We fly food, mail and tools to mountain posts that have no road, and we want our own aircraft for it.
The product is an electric heavy-lift cargo hexacopter that carries its load hung below it.

1. Payload 25 kg. The load's attachment must hang at least 1 m below the landing gear. Our nets close in a steel ring of 8 mm wire.
2. At full payload, 2,000 m above sea level, it must hover for 12 minutes with a fifth of the battery left.
3. At most 30 kg ready to fly without load, so that two people can lift it.
4. The posts have landing pads 3 m square. Our vans have a load space 1.4 m by 1.4 m and 0.7 m high.
5. Two people make it ready from the van in 10 minutes without tools, and change batteries in gloves.
6. The pilot releases the load from the hover with full weight on it. The release must stay shut without power and hold three times the payload.
7. Rain, fog, and -10 to 35 °C.
8. It lands empty at up to 1 m/s of sink without damage.
9. A failed motor, motor lead or battery must not stop the others.
10. Our ground stations use 2.4 GHz for control and 433 MHz for telemetry.
11. We need 60 a year. Aim for 12,000 euros to build, with one set of batteries, and no more than 15,000 euros of tooling in all.

The maker should be a light-aircraft or drone firm with machining, sheet metal, welding, composites, plastics and electronics assembly in house or nearby, and suppliers for castings, mouldings, extrusions, motors, batteries and standard parts.

---

**Lift, current and the three-metre pad**

I start from 25 kg of aircraft and 25 kg of load. That is 490 N, or 82 N a rotor in the hover. The pad sets the rotor size. I put the motors 900 mm from the centre and use 32-inch propellers of 813 mm. The span is 1,800 + 813 = 2,613 mm, and neighbouring tips clear each other by 87 mm. With the same tip gap, 36-inch propellers would span 2.9 m and leave about 40 mm at each side of the pad. With 28-inch ones the hover power rises by 813/711, or 14 %, which eats most of the time reserve.

Each disc is 0.52 m², so 82 N needs about 660 W ideally and about 980 W at the shaft. At 2,670 rpm that is 3.5 N m. A direct-drive outrunner of 100 rpm per volt gives 0.095 N m per ampere, so it hovers on 37 A. It is rated for 40 A continuously and 70 A at peak, or 3.8 and 6.7 N m. Thin air raises the speed, not the torque. I estimate 157 N of peak thrust a motor, 1.9 times the loaded weight in all at sea level and about 1.6 times at 2,000 m, and size the parts for 165 N. A gearbox would save motor weight but add six wet, wearing parts.

Two sealed 6001 bearings carry each rotor. The upper outer ring sits under a lip that takes the thrust, and a wave washer loads the balls of both.

The supply is 44.4 V, 50.4 V when full. In the hover the packs give 150 A, less than six times the motors' 37 A, because the controllers step the voltage down. Half the voltage would double that. Two packs of 25 Ah work in parallel, and either can carry the hover alone within its 250 A peak. They slide in from nose and tail and stop 84 mm apart, so the load hangs between them, under the centre. Each pack lands on a blind-mate socket, and a sprung plunger drops into its side. Putting a pack in takes one gloved hand and no tool; to take it out, the other hand holds the plunger back.

**Arms that thrust cannot fold**

Rigid arms would need 1.9 m of van. Folded down, the pods would hang 542 mm under their hinges, but the skids stand only 386 mm below. Folded up, the arms would go the way the thrust pushes. So the hinge pins stand upright and the arms swing 105 degrees sideways, each over the place of the next. The pods then lie within a circle of 1.28 m.

Thrust puts up to 165 N x 0.542 m = 89 N m on each hinge. A draw latch opposite the pin would be quicker, but both pull at mid-height, 21 mm from the joint's edge, and together they would have to hold 89 N m / 21 mm = 4.2 kN. I use a hand-turned collar that runs on an M39 x 3 thread and seats on a 1:10 taper over both halves. The taper takes out the play and carries the moment; the thread only draws the collar on. A sprung pin rises behind the seated collar and shows that it is home. With the arm folded, the same collar enters a groove in the fork and holds it. The power leads pass 20 mm from the pin, so folding draws about 37 mm, which a loose twist in the tube gives.

The arms are bought carbon tube, 40 x 2 mm inside the hinge and 35 x 1.5 mm outside. At the end of the hinge's spigot the outer tube sees 165 x 470 / 1,268 = 61 MPa. The hinge halves and collars are turned from 7075; the inner halves and the collars are hard anodised.

At the root, 134 N m goes into a 45 mm block between two plates, as 2.8 kN of push in one and pull in the other. The plates could be carbon laminate. Aluminium of 2 mm weighs 5.4 kg/m² against 4.7 for 3 mm of laminate, less than 0.2 kg on both plates. It is cheaper to cut, and clinch nuts press straight into 6061. The price aim decides for aluminium.

**Letting go of 25 kg**

A winch would weigh about 2 kg and bring another drive. The brief asks only for 1 m of clearance, so a fixed 1.5 m rope does it. Its snap hook is 23 mm wide inside and takes the nets' 8 mm ring.

The rope's upper ring lies on a steel claw whose face is concentric with its shaft, so the load has no lever to open it. Pulling the claw out from under 245 N at a friction of 0.45 and a radius of 16.5 mm takes 1.8 N m. A standard servo is rated at 1.1 N m. Driven by a crank in the claw's slotted tail, at 2.75 to 1 or more, it needs about 0.7 N m. Shut, the crank rests on a stop 5 degrees past centre, so the claw stays locked without power.

**Legs, shells and rain**

Four bent legs of 16 x 2 mm 7075 tube carry two carbon skids, 910 mm apart and 1,050 mm long. A leg yields when its foot is pushed up with about 460 N: 500 MPa x 275 mm³ over a lever of 298 mm. That is 1.8 kN on four feet.

The housing, cover, pods, fairings, rain caps and skid joints are eight different shapes. Moulds for them would have to cost under 1,900 euros each, which a half-metre housing rules out. All eight are printed in PA12 powder and painted. Printing also allows lips along the seams, walls of 1.2 to 2 mm and the tapered arm roots without draft. The housing is held through radial slots, because nylon grows more than its plates.

Each lower shell stands up inside the upper one against rain. A cap overhangs each motor bell, the pods have drains and the boards are varnished. Each speed controller lies on a thermal pad against the finned cap that closes its pod from below.

**Leads and order of assembly**

A distribution board between the plates feeds each arm through its own 80 A fuse and two 8 mm² leads. Every controller has its own buffered data port and a separate pulse line, so a crushed lead loses one rotor. The 433 MHz whip and the 2.4 GHz aerial hang from the lower plate, and the satellite receiver and compass sit on a mast at the tail, away from the heavy currents.

Motors and pods are built on the bench. The arm roots go on the lower plate, then sockets, distribution board and legs, and the upper plate closes the frame. Latch, housing, trays and skids follow. The outer arms are bonded and pinned to their forks and their leads drawn through. Deck, mast, cover, propellers and packs come last. For service, the distribution board lifts out through the opening in the upper plate once the deck is off.

**Against the brief**

- Payload 25 kg: peak thrust is enough, 942 N against 530 N at 29 kg, but the motors' heat (see mass) leaves it not shown; to be tested. The hook hangs 1.3 m below the landing gear and takes the 8 mm ring: met.
- Hover: at 2,000 m the current rises by a tenth to 165 A, and 40 Ah lasts 14.5 minutes at 25 kg, but only 13 at the likelier 29 kg. That is 8 % over on an estimated rotor power: not shown until the power is measured. Cold packs are to be tested.
- Mass: 25 kg is the design figure. An estimate of all the parts comes nearer 28 kg, and the leads add more than 1 kg, which leaves little under 30 kg; to be weighed. At 29 kg the motors hover at their full 3.8 N m, and the time falls to about 13 minutes. This is the thinnest margin, and thin air cools less, so the motors' temperature at 2,000 m is to be tested. Before the design is cleared for building, weight must come off or the motors need more continuous torque.
- Pad: 2.61 m, met. Van: 1.19 x 1.27 m folded and 0.63 m high, met.
- Ten minutes without tools: no tool is needed, for the batteries either; the time, and the batteries in gloves, are to be tested. Twelve turns on each of six collars is slow, and neighbouring arms must fold together. This stays open: if a trial takes over ten minutes, the collars need a multi-start thread.
- Release: shut without power, met. Opening under full weight takes about 0.7 of the servo's 1.1 N m, enough by calculation; to be tested. I estimate that it holds 920 N against the 736 N asked; to be tested. If the servo fails, the load must be set down and unhooked by hand, under turning rotors. A second release, which the pilot can work without the servo or its supply, is missed, and the model doesn't have it. Still to be worked out are what frees the ring or cuts the rope under 245 N, how the pilot sets it off and from what supply, and how it fits in the little left under 30 kg. It must pass a test under full load before the design is cleared for building.
- Rain, fog and temperature: to be tested.
- Landing at 1 m/s: I estimate that the legs yield at 1.4 m/s if all four feet land together; to be tested. On one skid, two legs yield at 1.4/√2 = 1.0 m/s: no margin. They have no cross tie; that or stronger legs must be worked out.
- Failures: each arm has its own fuse and signal lines, and each pack its own fuse and protection, so met by layout. Both packs share one distribution board. Flight on one pack and landing on five rotors are to be tested. With a motor out, the opposite one must idle and four carry 530/4 = 132 N each, about their peak at 2,000 m, so dropping the load first must be worked out. One pack must give 185 A there; its maker must say for how long.
- Radio bands: control on 2.4 GHz, telemetry on 433 MHz, met.
- Cost: not costed. Printed shells, laser-cut aluminium plates, bought tube and a fixed rope serve it, and no part of our own needs a mould. Prices at 60 a year, and any tooling for the bought packs and sockets, must be quoted.

design.py (build123d, millimetres) builds the pieces and their assembly, and ends with product, the parts list, where each made piece names the folder of its shop programs. Its other words: bodies: what moves as one, the first standing still; joins: how the copies of a body hold; joints: a tree, each at 0 in the pose drawn; stops: copies that meet at the end of a range; loops: pins that close a linkage; cables: drawn only; order: each copy with the way it comes from, and how far; show: about six seconds of the product at work; yearly: how many are made in a year; spec: the ratings, loads, sizes and flows of such a product; drives: what moves each axis; tools: tool points with their payload; balances: it walks, flies, swims or balances. Part 1 of 3:

FILE: design.py
"""The nose (+x) lies between the two red pods."""

import functools
import itertools
import math

from build123d import *

# Heights are measured from the plane of the arms' axes.

# ---- Layout
MOTOR_R, PAYLOAD = 900, 25
ARM_ANGLES = (30, 90, 150, 210, 270, 330)
RED_ARMS, SIDE_ARMS, CCW_ARMS = (30, 330), (90, 270), (30, 150, 270)
GLUE = 0.25  # on the diameter of bonded tube joints
LEAD_IN = 0.5
CLEAR = {3: 3.4, 4: 4.5, 5: 5.5}
CLINCH_SHANK, CLINCH_BODY = {3: 4.2, 4: 5.4}, {3: (6.3, 1.5), 4: (7.9, 2)}
SUNK_HEAD, SMA_D, SMA_PITCH = 6.72, 6.35, 0.706  # ISO 10642 M3; SMA bulkhead, 1/4-36

# ---- Centre frame
BLOCK, BLOCK_L, BLOCK_R = 45, 50, 64
BLOCK_SCREWS = [(x, y) for x in (8, 42) for y in (-18.5, 18.5)]
BLOCK_THREAD, BLOCK_DOWELS = 7.2, [(BLOCK_L / 2, y) for y in (-18.5, 18.5)]
DOWEL_D, DOWEL_L, DOWEL_DEPTH = 3, 8, 7
DOWEL_TIGHT, DOWEL_FREE = DOWEL_D - 0.02, DOWEL_D + 0.05
PLATE_L, PLATE_W, PLATE_CORNER = 464, 240, 36
PLATE_T = 2
PLATE_IN = BLOCK / 2
PLATE_OUT = PLATE_IN + PLATE_T
ACCESS_PLAY = 1.5  # unplugged and unscrewed, the distribution board lifts out through the upper plate
END_WINDOW = [(132, -42), (205, -66), (205, 66), (132, 42)]
STANDOFF_D, STANDOFF_THREAD, POST_CHAMFER = 8, 9, 0.3
STANDOFFS = [(sx * x, sy * y) for x, y in ((220, 50), (55, 110)) for sx in (1, -1) for sy in (1, -1)]

# ---- Housing and cover
BODY_L, BODY_W, BODY_H, BODY_CORNER, BODY_EDGE, BODY_WALL = 472, 248, 62, 40, 10, 2
BODY_TOP = BODY_H / 2
ROOT_END, FAIRING_R = 280, 158
SIDE_ROOT = [(105, 44, 29.5), (135, 36, 28.5), (180, 30.5, 27), (230, 26.5, 25), (ROOT_END, 23.6, 23.4)]  # radius, half width, half height
CORNER_ROOT = [(200, 40, 29.5), (230, 33, 28.3), (255, 27.5, 26), (ROOT_END, 23.6, 23.4)]
TOP_OPENING, BELLY_OPENING = (308, 176, 44), (428, 214, 12)
HOUSING_SCREWS = [(sx * x, sy * y) for x, y in ((222, 28), (92, 111)) for sx in (1, -1) for sy in (1, -1)]
SCREW_WELL = 2
HOUSING_GIVE = 0.01  # of a screw's distance from the middle: the printed housing grows and shrinks on its plates
LIP_PLAY, LIP_T, LIP_H = 0.4, 1.1, 2  # each lower shell stands up inside its upper one against rain
COVER_ROWS = [(0, 312, 180, 46), (28, 300, 171, 48), (48, 268, 146, 48), (56, 214, 98, 40)]  # height, length, width, corner
COVER_WALL, COVER_FLANGE, COVER_FLANGE_T, COVER_HOLE = 1.6, (338, 206, 59), 3, 4
COVER_SCREWS = [(x, y) for x in (-80, 80) for y in (-96.5, 96.5)] + [(-162.5, 0), (162.5, 0)]
GASKET_T, GASKET_GAP = 3, 2

# ---- Arms, of rolled carbon tube
STUB_D, STUB_WALL = 40, 2
ARM_D, ARM_WALL, ARM_START, ARM_END = 35, 1.5, 390, 868
STUB_L, ARM_L = ROOT_END - BLOCK_R, ARM_END - ARM_START
SPIGOT_L, CROSS_PIN, CLOCK_PIN = 40, 4, 3
STRAP_R, STRAP_W, STRAP_T = 766, 16, 3  # unwound, this band ties the folded blades to the tube

# ---- Folding hinge under the sleeve, measured from its split, with z toward the side that it folds to
# Its pin stands upright, so that neither thrust nor weight folds the arm. The collar seats on one greased taper that runs over both halves.
HINGE_R, FOLD = 358, 105
PIN_D, PIN_L, PIN_Z, KNUCKLE = 6, 30, 11.5, 6.5
PIN_RUNS, PIN_TIGHT = PIN_D + 0.02, PIN_D - 0.02
TONGUE_W, TONGUE_BACK, FORK_GAP, HINGE_FILLET = 14, 16, 14.1, 3.2
TAPER, SPLIT_D, SEAT_START, SEAT_END = 1 / 10, 42, -24, 22
THREAD_D, THREAD_PITCH, THREAD_END, LANE_BACK, LANE_Z = 39, 3, -27, 12, 1
ROOT_SPIGOT, SPIGOT_BORE, ROOT_BORE, ROOT_BORE_END = STUB_D - 2 * STUB_WALL - GLUE, 31, 27, -22
THREAD_START = ROOT_END - HINGE_R
THREAD_PLAY, CREST_PLAY = 0.2, 0.1  # off the root's thread, class 6e: room for the collar's hard anodised coat
FOLD_COS, FOLD_SIN = math.cos(math.radians(FOLD)), math.sin(math.radians(FOLD))
FORK_DEPTH = (KNUCKLE - (SPLIT_D / 2 - PIN_Z) * FOLD_COS) / (FOLD_SIN + TAPER / 2 * FOLD_COS)
FORK_SPIGOT, FORK_BORE, FORK_BORE_START = ARM_D - 2 * ARM_WALL - GLUE, 27, 20
RING_D, RING_END = 38, ARM_START - HINGE_R
WAY_D, WAY_Z, WAY_DEPTH, WAY_BUSH = 18, -6.5, 26, 20
COLLAR_D, COLLAR_BACK, COLLAR_MOUTH, COLLAR_THREAD, COLLAR_KNURL = 48, -41, 20, 12, (55, 8)
COLLAR_L, COLLAR_TURNS, STOW_TURNS = COLLAR_MOUTH - COLLAR_BACK, 12, 10.5  # turns back from its seat: to free the arm, and to hold it folded
STOW_D, STOW_W, STOW_FLOOR = 46.1, 2.5, COLLAR_MOUTH - STOW_TURNS * THREAD_PITCH + 0.2  # the groove in the folded fork that the collar's mouth enters
CATCH_D, CATCH_L, CATCH_PIN, CATCH_TRAVEL, CATCH_Z = 6, 16, 4.8, 5, 17  # it springs up behind the seated collar
CATCH_RAMP = 30  # the cone ahead of the collar's thread presses the covered catch down as the collar comes home
CATCH_X, CATCH_SEAT = COLLAR_BACK - CATCH_D / 2 - 0.05, CATCH_D + 0.03
SLACK_START, SLACK_R, SLACK_PITCH, SLACK_TURNS = 470, 9, 80, 4  # the leads lie loosely twisted in the tube, and give 37 mm to the fold

# ---- Motor mount, measured from the motor's axis
CLAMP_X, CLAMP_L, CLAMP_W, CLAMP_EAR, CLAMP_THREAD = -46, 28, 53, 9, 8.2
CLAMP_SCREWS = [(x, y) for y in (22, -22) for x in (-8, 8)]
PINCH_SCREWS, PINCH_SEAT, PINCH_WELL = CLAMP_SCREWS[:2], -8.5, 7.5
MOUNT_Z, MOUNT_T, MOUNT_LUG, MOUNT_HOLE = 20.5, 5, 12, 19
POST_D, POST_L, POST_R, POST_THREAD = 6, 40, 40.5, 7
PHASE_R, PHASE_ANGLES, PHASE_HOLE, PHASE_LEAD = 41, (-25, 15, 32), 6.5, 4  # the leads' plugs pass before their grommets are seated

# ---- Pod
POD_D, POD_TOP_D, POD_BELLY, POD_WALL, POD_SHOULDER = 112, 102, -23.5, 1.8, -12
NECK_ROWS = [(-115, 20.2, 20, 20), (-95, 24.5, 20, 21.3), (-60, 38, 20, 23), (-15, 52, 20, 23)]  # along, half width, top, bottom
NECK_SCREWS, SHROUD_HOLE = [(-70, -24), (-70, 24)], 56
HATCH_X, HATCH_L, HATCH_W, COAMING = CLAMP_X + 6, CLAMP_L + 13, CLAMP_W + 1, 2  # the clamp's opening, walled up to the motor plate
SINK_D, SINK_PILOT, SINK_FLOOR, SINK_RIM, SINK_BOTTOM, SINK_FLAT = 98, 92, -24.5, -25, -29, 80
FIN_SLOT, FIN_PITCH, FIN_SLOTS, SINK_WELL = 4, 6, 15, 6.4
ESC_D, ESC_CUT, ESC_T, PAD_T, PAD_GAP = 91, -30, 1.6, 1, 0.8
ESC_TOP = MOUNT_Z - POST_L
SINK_TOP = ESC_TOP - ESC_T - PAD_GAP
ESC_SUPPLY = [(-12.2, 4.6), (-12.2, -4.6)]
ESC_PHASES = [(11.5, y) for y in (-19, 0, 19)]
ESC_EYELETS = {4: ESC_SUPPLY, 3.2: ESC_PHASES}
TAIL_POCKET_D, TAIL_POCKET = 8, 1.5  # the sockets' turned tails press the unbroken, insulating pad into these
ESC_PLUG = (-8, 37)

# ---- Motor: 36 slots, 42 poles, 100 rpm a volt, inside
BASE_Z = MOUNT_Z + MOUNT_T
BASE_D, BASE_FLANGE, BASE_FLOOR, BASE_RIM, TOWER_D, TOWER_H, BASE_CIRCLE = 72, 7, 6, 2.5, 34, 26.7, 44
BEARING_ID, BEARING_OD, BEARING_W, SPACER_L, LIP_D = 12, 28, 8, 8, 24.5  # 6001
WAVE_OD, WAVE_ID, WAVE_T, WAVE_H = 27.5, 23, 0.3, 1.2
BEARING_SLIDE = BEARING_OD + 0.02  # the lower outer ring slides, so that the wave washer loads the balls of both bearings
BEARING_SEAT, BEARING_Z, STACK = BEARING_OD - 0.01, BASE_Z + WAVE_H, 2 * BEARING_W + SPACER_L
STATOR_D, STATOR_BORE, STATOR_H, SLOTS, COIL_OVER = 94, 68, 16, 36, 3
STATOR_SEAT = STATOR_BORE - 0.06
AIR_GAP, MAGNET_T, POLES, RING_OD, RING_H, RING_Z = 0.5, 2.5, 42, 103.5, 18, 31.5
BELL_D, BELL_Z, BELL_FLOOR, BELL_SHOULDER, BELL_CROWN, BELL_TOP = 106, 27, 53, 55.5, 57.5, 62.5
BELL_SEAT, BELL_STEP, HUB_D, HUB_TOP_D, HUB_STEP = RING_OD + 0.08, 100, 42, 37, 1.5
VENTS, VENT_D, VENT_R = 8, 20, 36
SHAFT_SEAT, SHAFT_PRESS, SHAFT_HEAD, SHAFT_HEAD_H, SHAFT_SHORT, SHAFT_THREAD = 15, 0.04, 17.95, 3, 0.6, 10
RETAINER_D, RETAINER_T = 16, 2.5
RAIN_D, RAIN_T, RAIN_RIM, RAIN_EDGE = 112, 1.2, 53, 6
RAIN_TOP = BELL_TOP - HUB_STEP + RAIN_T  # under the hub's face, so that the propeller is clamped on metal

# ---- Folding propeller, 32 x 11 inch
PROP_D, PROP_HUB_D, PROP_HUB_H, PROP_BORE, PROP_CIRCLE = 813, 44, 12.5, 18, 28
BLADE_PIVOT, BLADE_EYE, BLADE_T, BLADE_BOLT, BLADE_FOLD = 40, 24, 7, 6, 90
BLADE_ROWS = [(48, 19, 0, 6), (62, 23, 1, 6.2), (82, 37, 8, 6.6), (112, 58, 17, 6.5), (155, 70, 17, 6), (220, 62, 11.5, 5), (300, 48, 8.5, 3.8), (365, 34, 7, 2.6), (395, 21, 6.5, 1.8),
              (PROP_D / 2, 8, 6, 1)]  # radius, chord, angle, thickness
DISC_D, DISC_T = 40, 3

# ---- Landing gear
LEG_D, LEG_WALL, LEG_X, LEG_SLOPE, LEG_KNEE, LEG_BEND = 16, 2, 132, 32, 406, 160
FOOT_X, SKID_Y, SKID_Z, SKID_L, SKID_D = 168, 455, -378, 1050, 16
SKID_WALL = 2  # carbon tube, its wall
BRACKET_Y, BRACKET_Z, BRACKET_W, BRACKET_POST, BRACKET_PITCH = 120, -6, 22, 14, 11
SOCKET_START, SOCKET_END, SOCKET_HALF, LUG_START, LUG_H, LUG_LINE, LUG_SCREWS = 4, 44, 11, 17, 17.5, 12.5, (24, 37)
SLIT, SLIT_SAW, SLIT_AT = 1.5, 50, (28, 29)
TEE_D, TEE_L, TEE_H, TEE_WEB, TEE_SEAT, TEE_NUT = 22, 50, 40, 12, 11.5, 2.5
TEE_SCREWS = [(-16, 13.5), (11.5, 13.5)]

# ---- Batteries: in each pack, 60 cells of 21 x 70 stand upright in nine staggered rows
PACK_X, PACK_L, PACK_W, PACK_H, PACK_TOP, PACK_CHAMFER = 42, 208, 170, 77, -32, 3  # so that stock cells give 25 Ah
KEY_Y, KEY_W, KEY_H, KEY_L = -8, 6, 4, 160  # this rib passes its slot in the housing one way round only
GRIP_W, GRIP_H, GRIP_DEPTH, GRIP_DROP, GRIP_BAR = 90, 52, 24, 44, (6, 12)
TRAY_T, TRAY_BEND, TRAY_PLAY, TRAY_START, TRAY_END, TRAY_REACH = 1.2, 1.5, 0.6, 44, 212, 104
TRAY_TABS, TRAY_DROP = ((TRAY_START, 68), (132, 205)), 11
TRAY_LIP, TRAY_LIP_IN, TRAY_STOP_W, TRAY_STOP_H = (71, 129), 74, 60, 14  # lips hold the pack down, and a tab stops it short of the socket
TRAY_LINE, TRAY_SCREWS = 97, (56, 195)
TRAY_IN, TRAY_FLOOR = PACK_W / 2 + TRAY_PLAY, PACK_TOP - PACK_H
PLUNGER_X, PLUNGER_DROP, PLUNGER_D, PLUNGER_PITCH, PLUNGER_PIN, PLUNGER_TRAVEL, PLUNGER_THREAD = 160, 23, 12, 1.5, 6, 9, 18
PLUNGER_HOLE, RAMP_L, RAMP_DEPTH, RAMP_H = PLUNGER_D + 1, 28, 10, 10  # the pack's ramp pushes the pin back, and it drops into its pocket
KEEPER_L, KEEPER_W, KEEPER_H, KEEPER_PITCH = 35, 14, 35, 24
KEEPER_TOP = -PLATE_OUT - TRAY_T
PLUNGER_Z = KEEPER_TOP - PLUNGER_DROP
INLET_X, INLET_Y, INLET_L, INLET_W, INLET_H, INLET_PITCH, INLET_EAR = 35, -40.5, 39, 13, 37, 47, 3
POLE_D, POLE_L, POLE_PITCH, POLE_Z, DATA_Z, TERMINAL_D = 8, 10, 15, -46, -54.5, 10
GUARD_W, GUARD_H, GUARD_L, GUARD_T, GUARD_Z = 34, 22, 13, 1.5, -48.5  # the shroud round the socket's pins

# ---- Cargo latch
# The servo's crank runs in the claw's slotted tail: 255 degrees give 70, at 2.75 to 1 or more. Shut, it lies 5 degrees past centre on its stop.
BEAM_T, BEAM_W, BEAM_END_W, BEAM_L, LEAD_Y = 6, 44, 54, 160, 44
LATCH_Z, LATCH_OPEN, LATCH_SHAFT, LATCH_BUSH = -58, 255, 8, 10
CRANK_X, CRANK_R, CRANK_SHUT, CRANK_D, CRANK_T, CRANK_PIN, CRANK_PIN_L, CRANK_JOURNAL = 14, 8, 130, 24, 4.5, 4, 16, 5
CLAW_T, CLAW_HUB, CLAW_IN, CLAW_OUT, CLAW_TIP, CLAW_HEEL, CLAW_ROUND = 8, 8.5, 16.5, 24, 25, 80, 2
TAIL_W, TAIL_SLOT, TAIL_FROM, TAIL_TO, TAIL_FILLET = 12, CRANK_PIN + 0.1, 10.5, 22.5, 3.5
CHEEK_T, CHEEK_BEND, CHEEK_IN, CHEEK_W, CHEEK_REACH, CHEEK_SHOULDER, CHEEK_LOW, CHEEK_SLOT = 3, 4, 4.3, 70, 29, 11, 27, 7
CHEEK_SCREWS = [(-13, 21), (13, 21)]
CHEEK_TOP = -PLATE_OUT - BEAM_T
CHEEK_OUT, CHEEK_ARC = CHEEK_IN + CHEEK_T, CRANK_PIN + 0.6
SERVO_EARS = [(x, y) for x in (14.65, -34.85) for y in (-5, 5)]  # standard servo, 49.5 x 10
SERVO_SPACER, SERVO_EAR, HORN_D, HORN_CIRCLE, HORN_FACE = 20, 2.5, 20, 14, 16
SERVO_Y = CHEEK_OUT + SERVO_SPACER + SERVO_EAR
JOURNAL_L = SERVO_Y - HORN_FACE - CRANK_T - CHEEK_IN - 0.2
LATCH_HEAD, LATCH_HEAD_T, CLIP_GROOVE, CLIP_SLOT, CLIP_T = 11, 1.5, 7.6, 0.9, 0.8  # DIN 471, 8 x 0.8
LINK_R, LINK_WIRE, LINK_DROP = 18, 6, 30
LINK_Z = LATCH_Z - CLAW_IN - CLAW_ROUND - math.sqrt((LINK_R - LINK_WIRE / 2 - CLAW_ROUND) ** 2 - (CLAW_T / 2 - CLAW_ROUND) ** 2)
ROPE_D, ROPE_EYE, ROPE_SWING = 6, 11, 30
ROPE_L = 1500  # between its eyes
ROPE_Z = LINK_Z - LINK_R + LINK_WIRE / 2 + ROPE_D / 2 - ROPE_EYE
HOOK_WIRE, HOOK_WIDE, HOOK_RING, HOOK_EYE, HOOK_L, HOOK_LOW, HOOK_TIP, HOOK_EYE_Z = 6, 35, 18, 10.8, 70.5, 10.8, 41, 21.7
HOOK_Z = ROPE_Z - ROPE_L - ROPE_EYE + ROPE_D / 2 - HOOK_RING / 2 - HOOK_EYE_Z
HOVER = HOOK_L - HOOK_WIRE - HOOK_Z  # height of the arms when the hook touches the ground

# ---- Electrics
VOLTS, HOVER_AMPS, PEAK_AMPS = 44.4, 150, 70  # all six rotors in the loaded hover; one rotor at its peak
PDB_FLATS, PDB_T, PDB_POST, PDB_ARM, PDB_AUX, AUX_ARMS = 125, 2, 8, (30, 6.5), (44, -17.5), (30, 90)
PDB_Z, PDB_WAY, PACK_EYELET, ARM_EYELET = -PLATE_IN + PDB_POST, 8, CLEAR[5], 4
PDB_SCREWS = [(56, 0), (28, 48), (-56, 0), (-28, -48)]
DECK_L, DECK_W, DECK_POST, DECK_SLOT = 256, 140, 8, (48, 14, 56)
DECK_T = 2
DECK_Z = PLATE_OUT + DECK_POST
DECK_TOP = DECK_Z + DECK_T
DECK_SCREWS = [(x, y) for x in (-119, -52, 52, 119) for y in (-61, 61)]  # the inner four keep the gyros' bay stiff
PILOT_SIZE, DAMPER_T = (72, 48, 20), 3
HUB_AT, HUB_SIZE = (-88, 0), (48, 72, 14)
RECEIVER_AT, RECEIVER_SIZE = (5, 53), (44, 26, 12)
RADIO_AT, RADIO_SIZE, RADIO_SCREWS = (92, -28), (60, 48, 22), [(x, y) for x in (-24, 24) for y in (-18, 18)]
POWER_AT, POWER_SIZE, POWER_POST, POWER_SCREWS = (92, 28), (70, 56, 1.6), 10, [(x, y) for x in (-31, 31) for y in (-24, 24)]
POWER_PLUGS = {"in A": (-29, 8), "in B": (30, 8), "5V A": (-15, -21.5), "5V B": (-3, -21.5), "radio": (9, -21.5), "servo": (20, -21.5)}
COAX_HOLES, GROMMET_HOLE = [(76, -82), (62, 82)], 12
BUTTON_AT = (-188, -32)

# ---- Aerials
WHIP_AT, WHIP_L, STUBBY_AT, STUBBY_L = (116, -100), 325, (80, 100), 85
MAST_X, MAST_D, MAST_WALL, MAST_L = -266, 10, 1, 186
FOOT_T, FOOT_H, FOOT_D, FOOT_SEAT, FOOT_REACH, FOOT_PITCH, FOOT_SCREW_Z = 7, 22, 20, 4, 48, 18, 14
FOOT_BOSS, FOOT_SOCKET, FOOT_WAY = 18, MAST_D + 0.1, 8  # the lead's plug, 7.5 across its corners, passes before the split bush goes in
PUCK_D, PUCK_H, PUCK_NECK = 70, 20, 16
TAIL_HOLE_Z = 12

UP = (Align.CENTER, Align.CENTER, Align.MIN)
DOWN = (Align.CENTER, Align.CENTER, Align.MAX)
CUT = Mode.SUBTRACT


def polar(radius, angle):
    return radius * math.cos(math.radians(angle)), radius * math.sin(math.radians(angle))


def turned(point, angle):
    c, s = polar(1, angle)
    return point[0] * c - point[1] * s, point[0] * s + point[1] * c


def shifted(points, by):
    return [(x + by[0], y + by[1]) for x, y in points]


def both_ends(points):
    return [*points, *[(-x, -y) for x, y in points]]


def spun(points, axis=Axis.Z):
    """A body of revolution from (diameter, length) points."""
    with BuildPart() as body:
        with BuildSketch(Plane.XZ):
            Polygon(*[(d / 2, z) if axis == Axis.Z else (z, d / 2) for d, z in points], align=None)
        revolve(axis=axis)
    return body.part


def lead_in(d):
    """What a chamfer takes off the mouth of a bore that runs down from z = 0."""
    return spun([(0, 0), (d + 2 * LEAD_IN, 0), (d, -LEAD_IN), (0, -LEAD_IN)])


POSTS = [polar(POST_R, a) for a in (0, 120, 240)]
PHASE_WAYS = [polar(PHASE_R, a) for a in PHASE_ANGLES]
BASE_SCREWS = [polar(BASE_CIRCLE / 2, a) for a in (45, 135, 225, 315)]
PROP_SCREWS = [polar(PROP_CIRCLE / 2, a) for a in (45, 135, 225, 315)]
ROOT_SCREWS = {a: [turned((BLOCK_R + x, y), a) for x, y in BLOCK_SCREWS] for a in ARM_ANGLES}
ALL_ROOT_SCREWS = sum(ROOT_SCREWS.values(), [])
ROOT_DOWELS = [turned((BLOCK_R + x, y), a) for a in ARM_ANGLES for x, y in BLOCK_DOWELS]
BEAM_SCREWS = [p for a in SIDE_ARMS for p in ROOT_SCREWS[a][:2]]
BRACKETS = [(sx, sy) for sy in (1, -1) for sx in (1, -1)]
BRACKET_SCREWS = [(sx * LEG_X + dx, sy * (BRACKET_Y - BRACKET_POST / 2)) for sx, sy in BRACKETS for dx in (-BRACKET_PITCH / 2, BRACKET_PITCH / 2)]
FRAME_SCREWS = STANDOFFS + BRACKET_SCREWS
TRAY_HOLES = [(x, y) for x in TRAY_SCREWS for y in (-TRAY_LINE, TRAY_LINE)]
KEEPER_HOLES = [(PLUNGER_X + s * KEEPER_PITCH / 2, TRAY_LINE) for s in (-1, 1)]
INLET_SCREWS = [(INLET_X, INLET_Y + s * INLET_PITCH / 2) for s in (-1, 1)]
POLES_AT = [(INLET_X, INLET_Y + s * POLE_PITCH / 2) for s in (1, -1)]
ARM_EYELETS = [[turned((PDB_ARM[0], s * PDB_ARM[1]), a) for s in (1, -1)] for a in ARM_ANGLES]
LEAD_HOLES = both_ends([(0, LEAD_Y)])
SERVO_HOLES = shifted(SERVO_EARS, (CRANK_X, 0))
HORN_SCREWS = [(0, s * HORN_CIRCLE / 2) for s in (-1, 1)]
FOOT_SCREWS = [(MAST_X + FOOT_REACH, s * FOOT_PITCH / 2) for s in (-1, 1)]


# ======== Centre frame

def plate_outline():
    with BuildSketch() as plate:
        RectangleRounded(PLATE_L, PLATE_W, PLATE_CORNER)
        with Locations(*FRAME_SCREWS, *ALL_ROOT_SCREWS):
            Circle(CLEAR[4] / 2, mode=CUT)
    return plate.sketch


TRAY_NUTS = both_ends(TRAY_HOLES + KEEPER_HOLES)
LOWER_DRILLED = [(DOWEL_FREE, ROOT_DOWELS), (CLINCH_SHANK[3], HOUSING_SCREWS + PDB_SCREWS + both_ends(INLET_SCREWS)), (CLINCH_SHANK[4], TRAY_NUTS)]
UPPER_DRILLED = [(CLINCH_SHANK[3], HOUSING_SCREWS + DECK_SCREWS), (CLINCH_SHANK[4], FOOT_SCREWS)]


def end_windows():
    """They lighten the plates, and let air reach the electronics from below."""
    with BuildSketch() as windows:
        for angle in (0, 180):
            Polygon(*[turned(p, angle) for p in END_WINDOW], align=None)
        fillet(windows.vertices(), 12)
    return windows.sketch


def lower_plate_blank():
    with BuildSketch() as blank:
        add(plate_outline())
        add(end_windows(), mode=CUT)
        with Locations(*both_ends([(INLET_X, INLET_Y)])):
            SlotCenterToCenter(POLE_PITCH, INLET_W + 0.6, rotation=90, mode=CUT)  # the battery sockets' terminals
        with Locations(*LEAD_HOLES):
            Circle(GROMMET_HOLE / 2, mode=CUT)  # servo and battery data leads
        with Locations(WHIP_AT, STUBBY_AT):
            Circle(SMA_D / 2 + 0.125, mode=CUT)
    return blank.sketch


def upper_plate_blank():
    with BuildSketch() as access:
        RegularPolygon(PDB_FLATS / 2 + ACCESS_PLAY, 6, major_radius=False)
        fillet(access.vertices(), 10 + ACCESS_PLAY)
    with BuildSketch() as blank:
        add(plate_outline())
        add([access.sketch, end_windows()], mode=CUT)
        with Locations(*COAX_HOLES):
            Circle(GROMMET_HOLE / 2, mode=CUT)
    return blank.sketch


def holed_plate(blank, thickness, holes=()):
    """holes: pairs of a diameter and its places."""
    with BuildPart() as plate:
        extrude(blank, amount=thickness)
        for d, points in holes:
            with Locations(*points):
                Hole(d / 2)
    return plate.part


def make_lower_plate():
    return holed_plate(lower_plate_blank(), PLATE_T, LOWER_DRILLED)


def make_upper_plate():
    return holed_plate(upper_plate_blank(), PLATE_T, UPPER_DRILLED)


def make_root_block():
    with BuildPart() as block:
        with BuildSketch(Plane.YZ):
            Rectangle(BLOCK, BLOCK)
            Circle((STUB_D + GLUE) / 2, mode=CUT)
        extrude(amount=BLOCK_L)
        chamfer(block.edges().filter_by(GeomType.CIRCLE).sort_by(Axis.X)[-1], LEAD_IN)
        with Locations(*[(x, y, z) for x, y in BLOCK_SCREWS for z in (PLATE_IN - BLOCK_THREAD, -PLATE_IN)]):
            Cylinder(2, BLOCK_THREAD, align=UP, mode=CUT)
        with Locations(*[(x, y, -PLATE_IN) for x, y in BLOCK_DOWELS]):
            Cylinder(DOWEL_TIGHT / 2, DOWEL_DEPTH, align=UP, mode=CUT)
        with Locations(Plane.XZ * Pos(BLOCK_L / 2, 0)):
            Hole(CROSS_PIN / 2)
    return block.part


def pillar(d, length, thread, depth):
    with BuildPart() as post:
        Cylinder(d / 2, length, align=UP)
        chamfer(post.edges().filter_by(GeomType.CIRCLE), POST_CHAMFER)
        with Locations((0, 0, 0), (0, 0, length - depth)):
            Cylinder(thread / 2, depth, align=UP, mode=CUT)
    return post.part


def make_standoff():
    return pillar(STANDOFF_D, BLOCK, 4, STANDOFF_THREAD)


# ======== Housing

@functools.cache
def root_cone(side, wall):
    """The tapered root of an arm, along x; with a wall, the room inside it."""
    with BuildPart() as cone:
        for radius, wide, high in SIDE_ROOT if side else CORNER_ROOT:
            with BuildSketch(Plane.YZ.offset(radius - 2 * wall * (radius == ROOT_END))):
                Ellipse(high - wall, wide - wall, rotation=90)
        loft()
    return cone.part


@functools.cache
def body_skin(wall):
    with BuildPart() as skin:
        with BuildSketch():
            RectangleRounded(BODY_L - 2 * wall, BODY_W - 2 * wall, BODY_CORNER - wall)
        extrude(amount=BODY_TOP - wall, both=True)
        fillet(skin.edges().filter_by(Plane.XY), BODY_EDGE - wall)
        for angle in ARM_ANGLES:
            add(root_cone(angle in SIDE_ARMS, wall), rotation=(0, 0, angle))
    return skin.part


@functools.cache
def housing_openings():
    with BuildPart() as openings:
        for angle in ARM_ANGLES:
            with Locations(Rot(0, 0, angle) * Pos(ROOT_END, 0, 0) * Rot(0, 90, 0)):
                Cylinder(STUB_D / 2 + 0.25, 40)
        with Locations((0, FAIRING_R + 100), (0, -FAIRING_R - 100)):
            Box(120, 200, 100)
        with Locations(*[(sx * LEG_X, sy * BODY_W / 2, -PLATE_IN - 0.5) for sx, sy in BRACKETS]):
            Box(BRACKET_W + 1, 12, 32, align=UP)  # windows for the leg brackets
    return openings.part


@functools.cache
def housing_shell():
    with BuildPart() as shell:
        add(body_skin(0))
        add([body_skin(BODY_WALL), housing_openings()], mode=CUT)
    return shell.part


def seam_lip(skin, wall):
    """The lip of a lower shell whose seam lies at z = 0. skin gives the shell's body, less a wall."""
    root, outside, inside = (section(skin(w), Plane.XY, mode=Mode.PRIVATE) for w in (wall / 2, wall + LIP_PLAY, wall + LIP_PLAY + LIP_T))
    with BuildPart() as lip:
        extrude(Pos(0, 0, -LIP_PLAY) * root, amount=LIP_H, dir=(0, 0, -1))
        extrude(Pos(0, 0, -LIP_PLAY) * outside, amount=LIP_H + LIP_PLAY, dir=(0, 0, 1))
        extrude(inside, amount=2 * LIP_H, both=True, mode=CUT)
    return lip.part


def radial_slots(points, width, z):
    """Slots at height z that point at the housing's middle, and so keep it centred as it grows."""
    with BuildSketch(Plane.XY.offset(z)) as slots:
        for x, y in points:
            with Locations((x, y)):
                SlotCenterToCenter(HOUSING_GIVE * math.hypot(x, y), width, rotation=math.degrees(math.atan2(y, x)))
    return slots.sketch


def housing_half(side, opening):
    with BuildPart() as half:
        add(housing_shell())
        split(bisect_by=Plane.XY, keep=Keep.TOP if side > 0 else Keep.BOTTOM)
        with BuildSketch(Plane.XY.offset(side * BODY_TOP)):
            RectangleRounded(*opening)
        extrude(amount=BODY_WALL + 1.5, both=True, mode=CUT)
        extrude(radial_slots(HOUSING_SCREWS, 9.6, side * PLATE_OUT), amount=side * (BODY_TOP - PLATE_OUT - 0.5))
        extrude(radial_slots(HOUSING_SCREWS, CLEAR[3], side * BODY_TOP), amount=-side * 10, mode=CUT)
        extrude(radial_slots(HOUSING_SCREWS, 6.4, side * BODY_TOP), amount=-side * SCREW_WELL, mode=CUT)
    return half.part


def make_upper_housing():
    with BuildPart() as housing:
        add(housing_half(1, TOP_OPENING))
        with Locations(*[(x, y, PLATE_OUT) for x, y in COVER_SCREWS]):
            Cylinder(4, BODY_TOP - PLATE_OUT + GASKET_GAP, align=UP)  # these limit the gasket's squeeze
            Hole(2, 20)
        extrude(radial_slots(FOOT_SCREWS, 10, PLATE_OUT), amount=BODY_TOP - PLATE_OUT - 0.5)
        extrude(radial_slots(FOOT_SCREWS, CLEAR[4], BODY_TOP), amount=-10, mode=CUT)
        with Locations((*BUTTON_AT, BODY_TOP)):
            Hole(3.6, 5)
        with Locations(Pos(-BODY_L / 2, 0, TAIL_HOLE_Z) * Rot(0, 90, 0)):
            Cylinder(GROMMET_HOLE / 2, 10, mode=CUT)  # antenna lead
    return housing.part


def make_lower_housing():
    with BuildPart() as housing:
        add(housing_half(-1, BELLY_OPENING))
        with BuildPart():
            add(seam_lip(body_skin, BODY_WALL))
            add(housing_openings(), mode=CUT)
            Cylinder(ROOT_END - 20, BODY_H, mode=Mode.INTERSECT)
        with Locations(*both_ends([(BODY_L / 2, KEY_Y)])), Locations((0, 0, PACK_TOP)):
            Box(60, KEY_W + 2, KEY_H + 0.6, align=UP, mode=CUT)  # slots for the packs' keys
    return housing.part


def make_root_fairing():
    with BuildPart() as fairing:
        add(root_cone(True, 0))
        with BuildPart(mode=CUT):
            add(root_cone(True, BODY_WALL))
            split(bisect_by=Plane.YZ.offset(FAIRING_R + 4))
        split(bisect_by=Plane.YZ.offset(FAIRING_R + 0.3))
        with Locations(Plane.YZ.offset(FAIRING_R)):
            Hole(STUB_D / 2 + 0.2)
            with Locations((25, 0), (-25, 0)):
                Cylinder(2, 12, mode=CUT)  # drains
    return fairing.part


def cover_skin(wall):
    with BuildPart() as skin:
        for high, length, wide, corner in COVER_ROWS:
            with BuildSketch(Plane.XY.offset(high - wall * (high > 40))):
                inset = wall * (1 if high < 50 else 0.5)
                RectangleRounded(length - 2 * inset, wide - 2 * inset, corner - inset)
        loft()
    return skin.part


def make_top_cover():
    with BuildPart() as cover:
        with BuildSketch():
            RectangleRounded(*COVER_FLANGE)
        extrude(amount=COVER_FLANGE_T)
        fillet(cover.edges().group_by(Axis.Z)[-1], 1.5)
        add(cover_skin(0))
        add(cover_skin(COVER_WALL), mode=CUT)
        with Locations(*COVER_SCREWS):
            Hole(COVER_HOLE / 2)
    return cover.part


def gasket_blank():
    with BuildSketch() as blank:
        RectangleRounded(COVER_FLANGE[0] + 2, COVER_FLANGE[1] + 2, COVER_FLANGE[2] + 1)
        RectangleRounded(*TOP_OPENING, mode=CUT)
        with Locations(*COVER_SCREWS):
            Circle(4.2, mode=CUT)
    return blank.sketch


def make_cover_gasket():
    return holed_plate(gasket_blank(), GASKET_T)


# ======== Arms

def tube(d, wall, length, holes=()):
    """A tube along x. holes: distance, diameter, and whether it goes across or through the top wall only."""
    with BuildPart() as pipe:
        with BuildSketch(Plane.YZ):
            Circle(d / 2)
            Circle(d / 2 - wall, mode=CUT)
        extrude(amount=length)
        for x, hole, across in holes:
            with Locations(Pos(x, 0, 0) * Rot(90 * across, 0, 0)):
                Cylinder(hole / 2, 2 * d, align=Align.CENTER if across else UP, mode=CUT)
    return pipe.part


STUB_HOLES = [(BLOCK_L / 2, CROSS_PIN, True), (STUB_L - SPIGOT_L / 2, CROSS_PIN, True)]
ARM_HOLES = [(SPIGOT_L / 2, CROSS_PIN, True), (MOTOR_R + CLAMP_X - ARM_START, CLOCK_PIN, False)]


def make_arm_stub():
    return tube(STUB_D, STUB_WALL, STUB_L, STUB_HOLES)


def make_arm_tube():
    return tube(ARM_D, ARM_WALL, ARM_L, ARM_HOLES)


def make_blade_strap():
    return tube(ARM_D + 2 * STRAP_T, STRAP_T, STRAP_W)


def on_taper(x):
    return SPLIT_D + TAPER * x, x


ROOT_BACK, NOSE, BEYOND = THREAD_START - SPIGOT_L, KNUCKLE + 0.5, COLLAR_D / 2
ROOT_OUTSIDE = [(ROOT_SPIGOT - 1.2, ROOT_BACK), (ROOT_SPIGOT, ROOT_BACK + 1), (ROOT_SPIGOT, THREAD_START), (THREAD_D - 2, THREAD_START), (THREAD_D, THREAD_START + 1),
                (THREAD_D, SEAT_START - 1), on_taper(SEAT_START), on_taper(NOSE)]
SPIGOT_BORE_END = THREAD_START - 5


def tongue_line():
    """The tongue and the butt face below it, seen from the side, from the back of the nose to its underside."""
    reach = math.sqrt((KNUCKLE + HINGE_FILLET) ** 2 - HINGE_FILLET ** 2)
    touch = Vector(HINGE_FILLET, -reach) * (KNUCKLE / (KNUCKLE + HINGE_FILLET)) + Vector(0, PIN_Z)
    with BuildLine() as line:
        FilletPolyline((-TONGUE_BACK, BEYOND), (-TONGUE_BACK, PIN_Z + KNUCKLE), (0, PIN_Z + KNUCKLE), radius=HINGE_FILLET)
        ThreePointArc((0, PIN_Z + KNUCKLE), (KNUCKLE, PIN_Z), touch)
        RadiusArc(touch, (0, PIN_Z - reach), -HINGE_FILLET)
        Line((0, PIN_Z - reach), (0, -BEYOND))
    return line.wire()


def lane_line():
    """The step on each side of the tongue, in which an ear of the fork swings."""
    with BuildLine() as line:
        FilletPolyline((-LANE_BACK, BEYOND), (-LANE_BACK, LANE_Z), (KNUCKLE + 2, LANE_Z), radius=HINGE_FILLET)
    return line.wire()


def ear_line():
    """An ear of the fork and the butt face below it, seen from the side."""
    reach = math.sqrt((KNUCKLE + HINGE_FILLET) ** 2 - HINGE_FILLET ** 2)
    touch = Vector(-HINGE_FILLET, -reach) * (KNUCKLE / (KNUCKLE + HINGE_FILLET)) + Vector(0, PIN_Z)
    brow = Vector(*polar(KNUCKLE, 135)) + Vector(0, PIN_Z)
    with BuildLine() as line:
        Line(brow + Vector(7, 7), brow)
        ThreePointArc(brow, (-KNUCKLE, PIN_Z), touch)
        RadiusArc(touch, (0, PIN_Z - reach), HINGE_FILLET)
        Line((0, PIN_Z - reach), (0, -BEYOND))
    return line.wire()


def waste(line, *corners):
    """What lies beyond an open line, closed through these corners."""
    ends = sorted((line @ 0, line @ 1), key=lambda p: -p.Y)
    with BuildSketch(Plane.XZ) as area:
        with BuildLine():
            add(line)
            Polyline(ends[1], *corners, ends[0])
        make_face()
    return area.sketch


def cable_way(side):
    """A hole drilled from the split toward this side."""
    return Pos(0, 0, WAY_Z) * spun([(d, side * x) for d, x in ((0, -NOSE), (WAY_D, -NOSE), (WAY_D, WAY_DEPTH), (0, WAY_DEPTH + 0.3 * WAY_D))], Axis.X)


def make_hinge_root():
    bores = [(0, NOSE), (0, ROOT_BORE_END), (ROOT_BORE, ROOT_BORE_END), (ROOT_BORE, SPIGOT_BORE_END), (SPIGOT_BORE, SPIGOT_BORE_END), (SPIGOT_BORE, ROOT_BACK)]
    with BuildPart() as root:
        add(spun([*ROOT_OUTSIDE, *bores], Axis.X))
        extrude(waste(tongue_line(), (20, -BEYOND), (20, BEYOND)), amount=BEYOND, both=True, mode=CUT)
        for side in (1, -1):
            extrude(Pos(0, side * TONGUE_W / 2) * waste(lane_line(), (KNUCKLE + 2, BEYOND)), amount=BEYOND, dir=(0, side, 0), mode=CUT)
        add(cable_way(-1), mode=CUT)
        with Locations(Plane.XZ * Pos(0, PIN_Z)):
            Hole(PIN_RUNS / 2)
        with Locations((THREAD_START - SPIGOT_L / 2, 0)):
            Hole(CROSS_PIN / 2)
        with Locations((CATCH_X, 0)):
            Cylinder(CATCH_SEAT / 2, BEYOND, align=UP, mode=CUT)
    return root.part


FORK_BACK = RING_END + SPIGOT_L
FORK_BARREL_SIDE = [(SPLIT_D - 3.5, -NOSE), on_taper(1 - KNUCKLE), on_taper(SEAT_END)]
FORK_SPIGOT_SIDE = [(FORK_SPIGOT - 1.2, FORK_BACK), (FORK_SPIGOT, FORK_BACK - 1), (FORK_SPIGOT, RING_END), (RING_D - 1, RING_END), (RING_D, RING_END - 0.5), (RING_D, SEAT_END + 1),
                    (on_taper(SEAT_END)[0] - 2, SEAT_END + 1), on_taper(SEAT_END)]
STOW = Pos(0, 0, PIN_Z) * Rot(0, FOLD, 0) * Pos(STOW_FLOOR, 0, -PIN_Z) * Rot(0, -90, 0)  # on the groove's floor, looking along the collar of a folded arm


def make_hinge_fork():
    with BuildPart() as fork:
        add(spun([(0, -NOSE), *FORK_BARREL_SIDE, *FORK_SPIGOT_SIDE[-2::-1], (FORK_BORE, FORK_BACK), (FORK_BORE, FORK_BORE_START), (0, FORK_BORE_START)], Axis.X))
        extrude(waste(ear_line(), (-20, -BEYOND), (-20, 30)), amount=BEYOND, both=True, mode=CUT)
        with Locations((FORK_DEPTH, 0, 0)):
            Box(30, FORK_GAP, 2 * BEYOND, align=(Align.MAX, Align.CENTER, Align.CENTER), mode=CUT)  # its floor is the stop when folded
        with BuildSketch(Plane(STOW)):
            Circle((STOW_D + STOW_W) / 2)
            Circle((STOW_D - STOW_W) / 2, mode=CUT)
        extrude(amount=10, mode=CUT)
        add(cable_way(1), mode=CUT)
        with Locations(Plane.XZ * Pos(0, PIN_Z)):
            Hole(PIN_TIGHT / 2)
        with Locations((RING_END + SPIGOT_L / 2, 0)):
            Hole(CROSS_PIN / 2)
    return fork.part


def on_ramp(d):
    return d, COLLAR_THREAD + (d - THREAD_D) / 2 / math.tan(math.radians(CATCH_RAMP))


COLLAR_OUTSIDE = [(COLLAR_D - 1, COLLAR_L), (COLLAR_D, COLLAR_L - 0.5), (COLLAR_D, 1), (COLLAR_D - 2, 0)]
COLLAR_INSIDE = [(d, x - COLLAR_BACK) for d, x in ((on_taper(COLLAR_MOUTH)[0] + 0.6, COLLAR_MOUTH), on_taper(COLLAR_MOUTH - 0.5), on_taper(SEAT_START))] + [on_ramp(on_taper(SEAT_START)[0])]


def make_locking_collar():
    return spun([*COLLAR_OUTSIDE, (THREAD_D + 2 * LEAD_IN, 0), (THREAD_D, LEAD_IN), (THREAD_D, COLLAR_THREAD), *COLLAR_INSIDE[::-1]])


def make_catch_body():
    return spun([(0, -CATCH_L), (CATCH_D - 1, -CATCH_L), (CATCH_D, 0.5 - CATCH_L), (CATCH_D, 0), (CATCH_PIN + 0.06, 0), (CATCH_PIN + 0.06, -6 - CATCH_TRAVEL), (0, -6 - CATCH_TRAVEL)])


def make_catch_pin():
    top = CATCH_TRAVEL + 0.5
    return spun([(0, -6), (CATCH_PIN, -6), (CATCH_PIN, top - 0.4), (CATCH_PIN - 0.8, top), (0, top)])


# ======== Motor mount and pod

def clamp_section():
    half = CLAMP_W / 2
    touch = math.degrees(math.atan2(CLAMP_EAR, -half) + math.acos(MOUNT_Z / math.hypot(half, CLAMP_EAR)))
    with BuildSketch() as section:
        Circle(MOUNT_Z)
        Polygon((half, MOUNT_Z), (-half, MOUNT_Z), (-half, CLAMP_EAR), polar(MOUNT_Z, touch), (0, -CLAMP_EAR), (half, -CLAMP_EAR), align=None)
        fillet(section.vertices().filter_by(lambda v: 0 < v.X < MOUNT_Z and abs(v.Y + CLAMP_EAR) < 0.01), 5.5)
    return section.sketch


def make_motor_clamp():
    with BuildPart() as clamp:
        extrude(Plane.YZ * clamp_section(), amount=CLAMP_L / 2, both=True)
        with Locations(Plane.YZ):
            Hole(ARM_D / 2)
        chamfer(clamp.edges().filter_by(GeomType.CIRCLE).filter_by(lambda e: abs(e.radius - ARM_D / 2) < 0.01), LEAD_IN)
        Box(2 * CLAMP_L, CLAMP_W, SLIT, align=(Align.CENTER, Align.MIN, Align.CENTER), mode=CUT)
        with Locations(*[(x, y, MOUNT_Z) for x, y in CLAMP_SCREWS]):
            Hole(2, CLAMP_THREAD)
        with Locations(*PINCH_SCREWS):
            Hole(2)
            Cylinder(CLEAR[4] / 2, MOUNT_Z, align=DOWN, mode=CUT)
            with Locations((0, 0, PINCH_SEAT)):
                Cylinder(PINCH_WELL / 2, MOUNT_Z, align=DOWN, mode=CUT)
        Cylinder(CLOCK_PIN / 2, ARM_D, align=UP, mode=CUT)
    return clamp.part


def motor_plate_blank():
    back, half = HATCH_X - HATCH_L / 2 - COAMING - 1, HATCH_W / 2 + COAMING + 0.5
    with BuildSketch() as blank:
        Polygon((back, half), (back, -half), POSTS[2], POSTS[1], align=None)
        fillet(blank.vertices().group_by(Axis.X)[0], 6)
        Circle(BASE_D / 2)
        with PolarLocations(POST_R, len(POSTS)):
            Circle(MOUNT_LUG / 2)
        fillet(blank.vertices().filter_by(lambda v: math.hypot(v.X, v.Y) < POST_R + MOUNT_LUG / 2 - 1), 3)
        Circle(MOUNT_HOLE / 2, mode=CUT)  # its edge carries the bearings' wave washer
    return blank.sketch


MOUNT_DRILLED = [(CLEAR[4], BASE_SCREWS + shifted(CLAMP_SCREWS, (CLAMP_X, 0))), (CLEAR[3], POSTS)]


def make_motor_plate():
    return holed_plate(motor_plate_blank(), MOUNT_T, MOUNT_DRILLED)


def make_pod_post():
    return pillar(POST_D, POST_L, 3, POST_THREAD)


@functools.cache
def pod_skin(side, wall):
    """The upper (1) or lower (-1) half of a pod; with a wall, the room inside it."""
    r = POD_D / 2 - wall
    with BuildPart() as skin:
        with BuildSketch(Plane.XZ):
            with BuildLine():
                if side > 0:
                    flank = TangentArc((r, 0), (POD_TOP_D / 2 - wall, MOUNT_Z - wall), tangent=(0, 1))
                    Polyline(flank @ 1, (0, MOUNT_Z - wall), (0, -5), (r, -5), flank @ 0)
                else:
                    flank = TangentArc((r, POD_SHOULDER), (SINK_D / 2 + 1 - wall / 2, POD_BELLY + wall), tangent=(0, -1))
                    Polyline(flank @ 1, (0, POD_BELLY + wall), (0, 5), (r, 5), flank @ 0)
            make_face()
        revolve(axis=Axis.Z)
        for k, (x, wide, top, bottom) in enumerate(NECK_ROWS):
            with BuildSketch(Plane.YZ.offset(x + 2 * wall * (k == 0))):
                Ellipse((top if side > 0 else bottom) - wall, wide - wall, rotation=90 - 180 * (side > 0))
        loft()
        split(bisect_by=Plane.XY.offset(-side * wall), keep=Keep.TOP if side > 0 else Keep.BOTTOM)
    return skin.part


def pod_shell(side):
    with BuildPart() as shell:
        add(pod_skin(side, 0))
        if side > 0:
            with BuildSketch(Plane.XY.offset(MOUNT_Z)), Locations((HATCH_X, 0)):
                RectangleRounded(HATCH_L + 2 * COAMING, HATCH_W + 2 * COAMING, COAMING + 1)
            extrude(amount=-MOUNT_Z / 2)
        with BuildPart(mode=CUT):
            add(pod_skin(side, POD_WALL))
            with Locations(*NECK_SCREWS):
                Cylinder(4.5, 60, mode=CUT)
        with Locations(Plane.YZ.offset(NECK_ROWS[0][0])):
            Cylinder(ARM_D / 2 + 0.1, 12, mode=CUT)
    return shell.part


def make_pod_shroud():
    with BuildPart() as shroud:
        add(pod_shell(1))
        for d, points in ((SHROUD_HOLE, [(0, 0)]), (POST_D + 0.6, POSTS), (PHASE_HOLE, PHASE_WAYS)):
            with Locations(*[(x, y, MOUNT_Z) for x, y in points]):
                Cylinder(d / 2, 6, mode=CUT)
        with Locations((HATCH_X, 0, 5)):
            Box(HATCH_L, HATCH_W, 30, align=UP, mode=CUT)
        with Locations(*NECK_SCREWS):
            Cylinder(1.15, 9, align=UP, mode=CUT)
    return shroud.part


def make_pod_bowl():
    with BuildPart() as bowl:
        add(pod_shell(-1))
        with BuildPart():
            add(seam_lip(functools.partial(pod_skin, -1), POD_WALL))
            split(bisect_by=Plane.YZ.offset(NECK_ROWS[1][0] - 5))
        with Locations((0, 0, POD_BELLY)):
            Cylinder(SINK_PILOT / 2 + 0.2, 8, mode=CUT)
        with Locations(*[Pos(x, y, -30) * Rot(180, 0, 0) for x, y in NECK_SCREWS]):
            CounterBoreHole(1.6, 3.1, 27, 40)
        with Locations((0, 0, POD_BELLY)), PolarLocations(SINK_D / 2 + 0.5, 4, 45):
            Cylinder(1.5, 8, mode=CUT)  # drains, below the board
    return bowl.part


def make_heat_sink():
    with BuildPart() as sink:
        with BuildSketch(Plane.XZ):
            with BuildLine():
                rim = TangentArc((SINK_FLAT / 2, SINK_BOTTOM), (SINK_D / 2, SINK_RIM), tangent=(1, 0))
                Polyline(rim @ 1, (SINK_D / 2, POD_BELLY), (SINK_PILOT / 2, POD_BELLY), (SINK_PILOT / 2, SINK_TOP), (0, SINK_TOP), (0, SINK_BOTTOM), rim @ 0)
            make_face()
        revolve(axis=Axis.Z)
        with Locations(*[(x, y, SINK_TOP) for x, y in POSTS]):
            Cylinder(POST_D / 2, PAD_GAP, align=UP)  # the board is clamped on these, and they limit the pad's squeeze
        with BuildSketch(Plane.XY.offset(SINK_FLOOR)):
            with GridLocations(0, FIN_PITCH, 1, FIN_SLOTS):
                Rectangle(POD_D, FIN_SLOT)
            with Locations(*POSTS):
                Circle(SINK_WELL / 2)
        extrude(amount=-10, mode=CUT)
        with Locations(*POSTS):
            Hole(CLEAR[3] / 2)
        with Locations(*[(x, y, SINK_TOP) for x, y in ESC_SUPPLY + ESC_PHASES]):
            Hole(TAIL_POCKET_D / 2, TAIL_POCKET)
    return sink.part


def esc_outline():
    with BuildSketch() as outline:
        Circle(ESC_D / 2)
        split(bisect_by=Plane.YZ.offset(ESC_CUT))
        with Locations(*POSTS):
            Circle(1.6, mode=CUT)
    return outline.sketch


def make_speed_controller():
    return holed_plate(esc_outline(), ESC_T, ESC_EYELETS.items())


def pad_blank():
    with BuildSketch() as blank:
        add(esc_outline())
        with Locations(*POSTS):
            Circle(POST_D / 2 + 0.3, mode=CUT)
    return blank.sketch


def make_thermal_pad():
    return holed_plate(pad_blank(), PAD_T)


# ======== Motor

BASE_OUTSIDE = [(TOWER_D - 1, TOWER_H), (TOWER_D, TOWER_H - 0.5), (TOWER_D, BASE_FLANGE + STATOR_H), (STATOR_SEAT - 1, BASE_FLANGE + STATOR_H), (STATOR_SEAT, BASE_FLANGE + STATOR_H - 0.5), (STATOR_SEAT, BASE_FLANGE), (BASE_D, BASE_FLANGE)]

BASE_INSIDE = [(BEARING_SLIDE + 0.6, 0), (BEARING_SLIDE, 0.3), (BEARING_SLIDE, WAVE_H + STACK - BEARING_W - 2), (BEARING_SEAT, WAVE_H + STACK - BEARING_W - 1), (BEARING_SEAT, WAVE_H + STACK),
               (LIP_D, WAVE_H + STACK), (LIP_D, TOWER_H)]


def make_motor_base():
    with BuildPart() as base:
        add(spun([*BASE_OUTSIDE, (BASE_D, 0), *BASE_INSIDE]))
        with BuildSketch(Plane.XY.offset(BASE_FLOOR)):
            Circle(STATOR_BORE / 2 - BASE_RIM)
            Circle(TOWER_D / 2, mode=CUT)
        extrude(amount=TOWER_H, mode=CUT)
        with Locations(*BASE_SCREWS):
            Hole(2)
    return base.part


def make_stator():
    with BuildPart() as stator:
        with BuildSketch():
            Circle(STATOR_D / 2)
            Circle(STATOR_D / 2 - 1.5, mode=CUT)
            with PolarLocations(STATOR_D / 2, SLOTS, 180 / SLOTS):
                Rectangle(5, 2, mode=CUT)
            Circle(STATOR_BORE / 2 + 4)
            Circle(STATOR_BORE / 2, mode=CUT)
        extrude(amount=STATOR_H)
        with BuildSketch(Plane.XY.offset(-COIL_OVER)):
            with PolarLocations((STATOR_D + STATOR_BORE) / 4 + 1.2, SLOTS):
                Rectangle(8, 5.8)
        extrude(amount=STATOR_H + 2 * COIL_OVER)
    return stator.part


def make_magnet_ring():
    with BuildPart() as ring:
        with BuildSketch():
            Circle(RING_OD / 2)
            Circle(STATOR_D / 2 + AIR_GAP, mode=CUT)
            with PolarLocations(STATOR_D / 2 + AIR_GAP, POLES):
                Rectangle(2 * MAGNET_T, 1, mode=CUT)
        extrude(amount=RING_H)
    return ring.part


BELL_OUTSIDE = [(HUB_TOP_D, BELL_TOP), (HUB_TOP_D, BELL_TOP - HUB_STEP), (HUB_D, BELL_TOP - HUB_STEP), (HUB_D, BELL_CROWN), (BELL_D - 2, BELL_SHOULDER), (BELL_D, BELL_SHOULDER - 1)]
BELL_INSIDE = [(BELL_SEAT + 0.6, BELL_Z), (BELL_SEAT, BELL_Z + 0.5), (BELL_SEAT, RING_Z + RING_H), (BELL_STEP, RING_Z + RING_H), (BELL_STEP, BELL_FLOOR), (SHAFT_SEAT, BELL_FLOOR)]


def make_motor_bell():
    with BuildPart() as bell:
        add(spun([*BELL_OUTSIDE, (BELL_D, BELL_Z), *BELL_INSIDE, (SHAFT_SEAT, BELL_TOP - 0.5), (SHAFT_SEAT + 1, BELL_TOP)]))
        with PolarLocations(VENT_R, VENTS):
            Hole(VENT_D / 2)
        with Locations(*PROP_SCREWS):
            Hole(2)
    return bell.part


SHAFT_LOW, SHAFT_TOP = BEARING_Z + SHAFT_SHORT, BELL_TOP + SHAFT_HEAD_H
SHAFT_OUTSIDE = [(BEARING_ID - 0.8, SHAFT_LOW), (BEARING_ID, SHAFT_LOW + 0.6), (BEARING_ID, BEARING_Z + STACK), (SHAFT_SEAT - 0.4, BEARING_Z + STACK), (SHAFT_SEAT + SHAFT_PRESS, BEARING_Z + STACK + 0.6), (SHAFT_SEAT + SHAFT_PRESS, BELL_TOP), (SHAFT_HEAD, BELL_TOP), (SHAFT_HEAD, SHAFT_TOP - 0.5), (SHAFT_HEAD - 1, SHAFT_TOP)]


def make_motor_shaft():
    return spun([*SHAFT_OUTSIDE, (0, SHAFT_TOP), (0, SHAFT_LOW + SHAFT_THREAD), (5, SHAFT_LOW + SHAFT_THREAD), (5, SHAFT_LOW)])


def sleeve(outside, bore, length):
    with BuildPart() as ring:
        Cylinder(outside / 2, length, align=UP)
        Hole(bore / 2)
    return ring.part


INNER_SPACER, RETAINER = (15.5, BEARING_ID + 0.1, SPACER_L), (RETAINER_D - 0.5, CLEAR[5], RETAINER_T)


def make_inner_spacer():
    return sleeve(*INNER_SPACER)


def make_shaft_retainer():
    return sleeve(*RETAINER)


def make_rain_cap():
    r, bore, knee = RAIN_D / 2, HUB_TOP_D / 2 + 0.2, RAIN_RIM + 1.5
    with BuildPart() as cap:
        with BuildSketch(Plane.XZ):
            with BuildLine():
                for t in (0, RAIN_T):
                    Polyline((bore, RAIN_TOP - t), (PROP_HUB_D / 2 + 2, RAIN_TOP - t), (r - RAIN_EDGE, knee + RAIN_EDGE - t))
                    RadiusArc((r - RAIN_EDGE, knee + RAIN_EDGE - t), (r - t, knee), RAIN_EDGE - t)
                    Line((r - t, knee), (r - t, RAIN_RIM))
                Line((bore, RAIN_TOP), (bore, RAIN_TOP - RAIN_T))
                Line((r, RAIN_RIM), (r - RAIN_T, RAIN_RIM))
            make_face()
        revolve(axis=Axis.Z)
    return cap.part


@functools.cache
def make_blade_ccw():
    """A blade along +x, on its hub's axis."""
    with BuildPart() as blade:
        for radius, chord, angle, thick in BLADE_ROWS:
            nose, tail, camber = 0.45 * chord, -0.55 * chord, 0.03 * chord * (radius > 2 * BLADE_PIVOT)
            with BuildSketch(Plane.YZ.offset(radius) * Pos(0, PROP_HUB_H / 2) * Rot(0, 0, angle)):
                with BuildLine():
                    for side in (1, -1):
                        Bezier((nose, 0), (nose, side * 0.6 * thick + camber / 2), (0, side * 0.7 * thick + 2 * camber), (tail, side * 0.2))
                    Line((tail, 0.2), (tail, -0.2))
                make_face()
        loft()
        with BuildSketch(Plane.XY.offset(PROP_HUB_H / 2)), Locations((BLADE_PIVOT + BLADE_EYE / 4, 0)):
            SlotCenterToCenter(BLADE_EYE / 2, BLADE_EYE)
        extrude(amount=BLADE_T / 2, both=True)
        with Locations((BLADE_PIVOT, 0)):
            Hole(BLADE_BOLT / 2 + 0.02)
    return blade.part


def make_blade_cw():
    with BuildPart() as blade:
        add(make_blade_ccw())
        mirror(about=Plane.XZ, mode=Mode.REPLACE)
    return blade.part


def make_propeller_hub():
    """The floor of each clevis is the folded blade's stop."""
    with BuildPart() as hub:
        with BuildSketch():
            Circle(PROP_HUB_D / 2)
            SlotCenterToCenter(2 * BLADE_PIVOT, BLADE_EYE)
        extrude(amount=PROP_HUB_H)
        with Locations((0, 0, PROP_HUB_H / 2)), GridLocations(2 * BLADE_PIVOT, 0, 2, 1):
            Box(BLADE_EYE + 0.04, 2 * BLADE_EYE, BLADE_T + 0.04, mode=CUT)
            Cylinder(BLADE_BOLT / 2, PROP_HUB_H)
            with Locations((0, 0, PROP_HUB_H / 2)):
                Cylinder(5, 3, align=UP)
        Hole(PROP_BORE / 2)
        with Locations(*PROP_SCREWS):
            Hole(2.1)
    return hub.part


def propeller_disc_blank():
    with BuildSketch() as blank:
        Circle(DISC_D / 2)
        with Locations(*PROP_SCREWS):
            Circle(CLEAR[4] / 2, mode=CUT)
    return blank.sketch


def make_propeller_disc():
    return holed_plate(propeller_disc_blank(), DISC_T)


# ======== Landing gear

def on_socket(along, above=0):
    """A point of a leg bracket's side view, from its place along and above the leg's axis."""
    y, z = turned((along, above), -LEG_SLOPE)
    return y, z + BRACKET_Z


def bracket_section():
    edge = SOCKET_HALF / math.cos(math.radians(LEG_SLOPE))
    heel = ((PLATE_IN + BRACKET_Z - edge) / math.tan(math.radians(LEG_SLOPE)), -PLATE_IN)
    throat = (0, on_socket(LUG_START, LUG_H)[1])
    with BuildSketch() as section:
        Polygon((-BRACKET_POST, -PLATE_IN), heel, on_socket(SOCKET_END, -SOCKET_HALF), on_socket(SOCKET_END, LUG_H), on_socket(LUG_START, LUG_H),
                throat, (0, PLATE_IN), (-BRACKET_POST, PLATE_IN), align=None)
        corners = lambda *points: section.vertices().filter_by(lambda v: any(math.dist((v.X, v.Y), p) < 0.01 for p in points))
        fillet(corners(on_socket(SOCKET_END, LUG_H), on_socket(LUG_START, LUG_H)), 4)
        fillet(corners(heel, throat), 5.5)
    return section.sketch
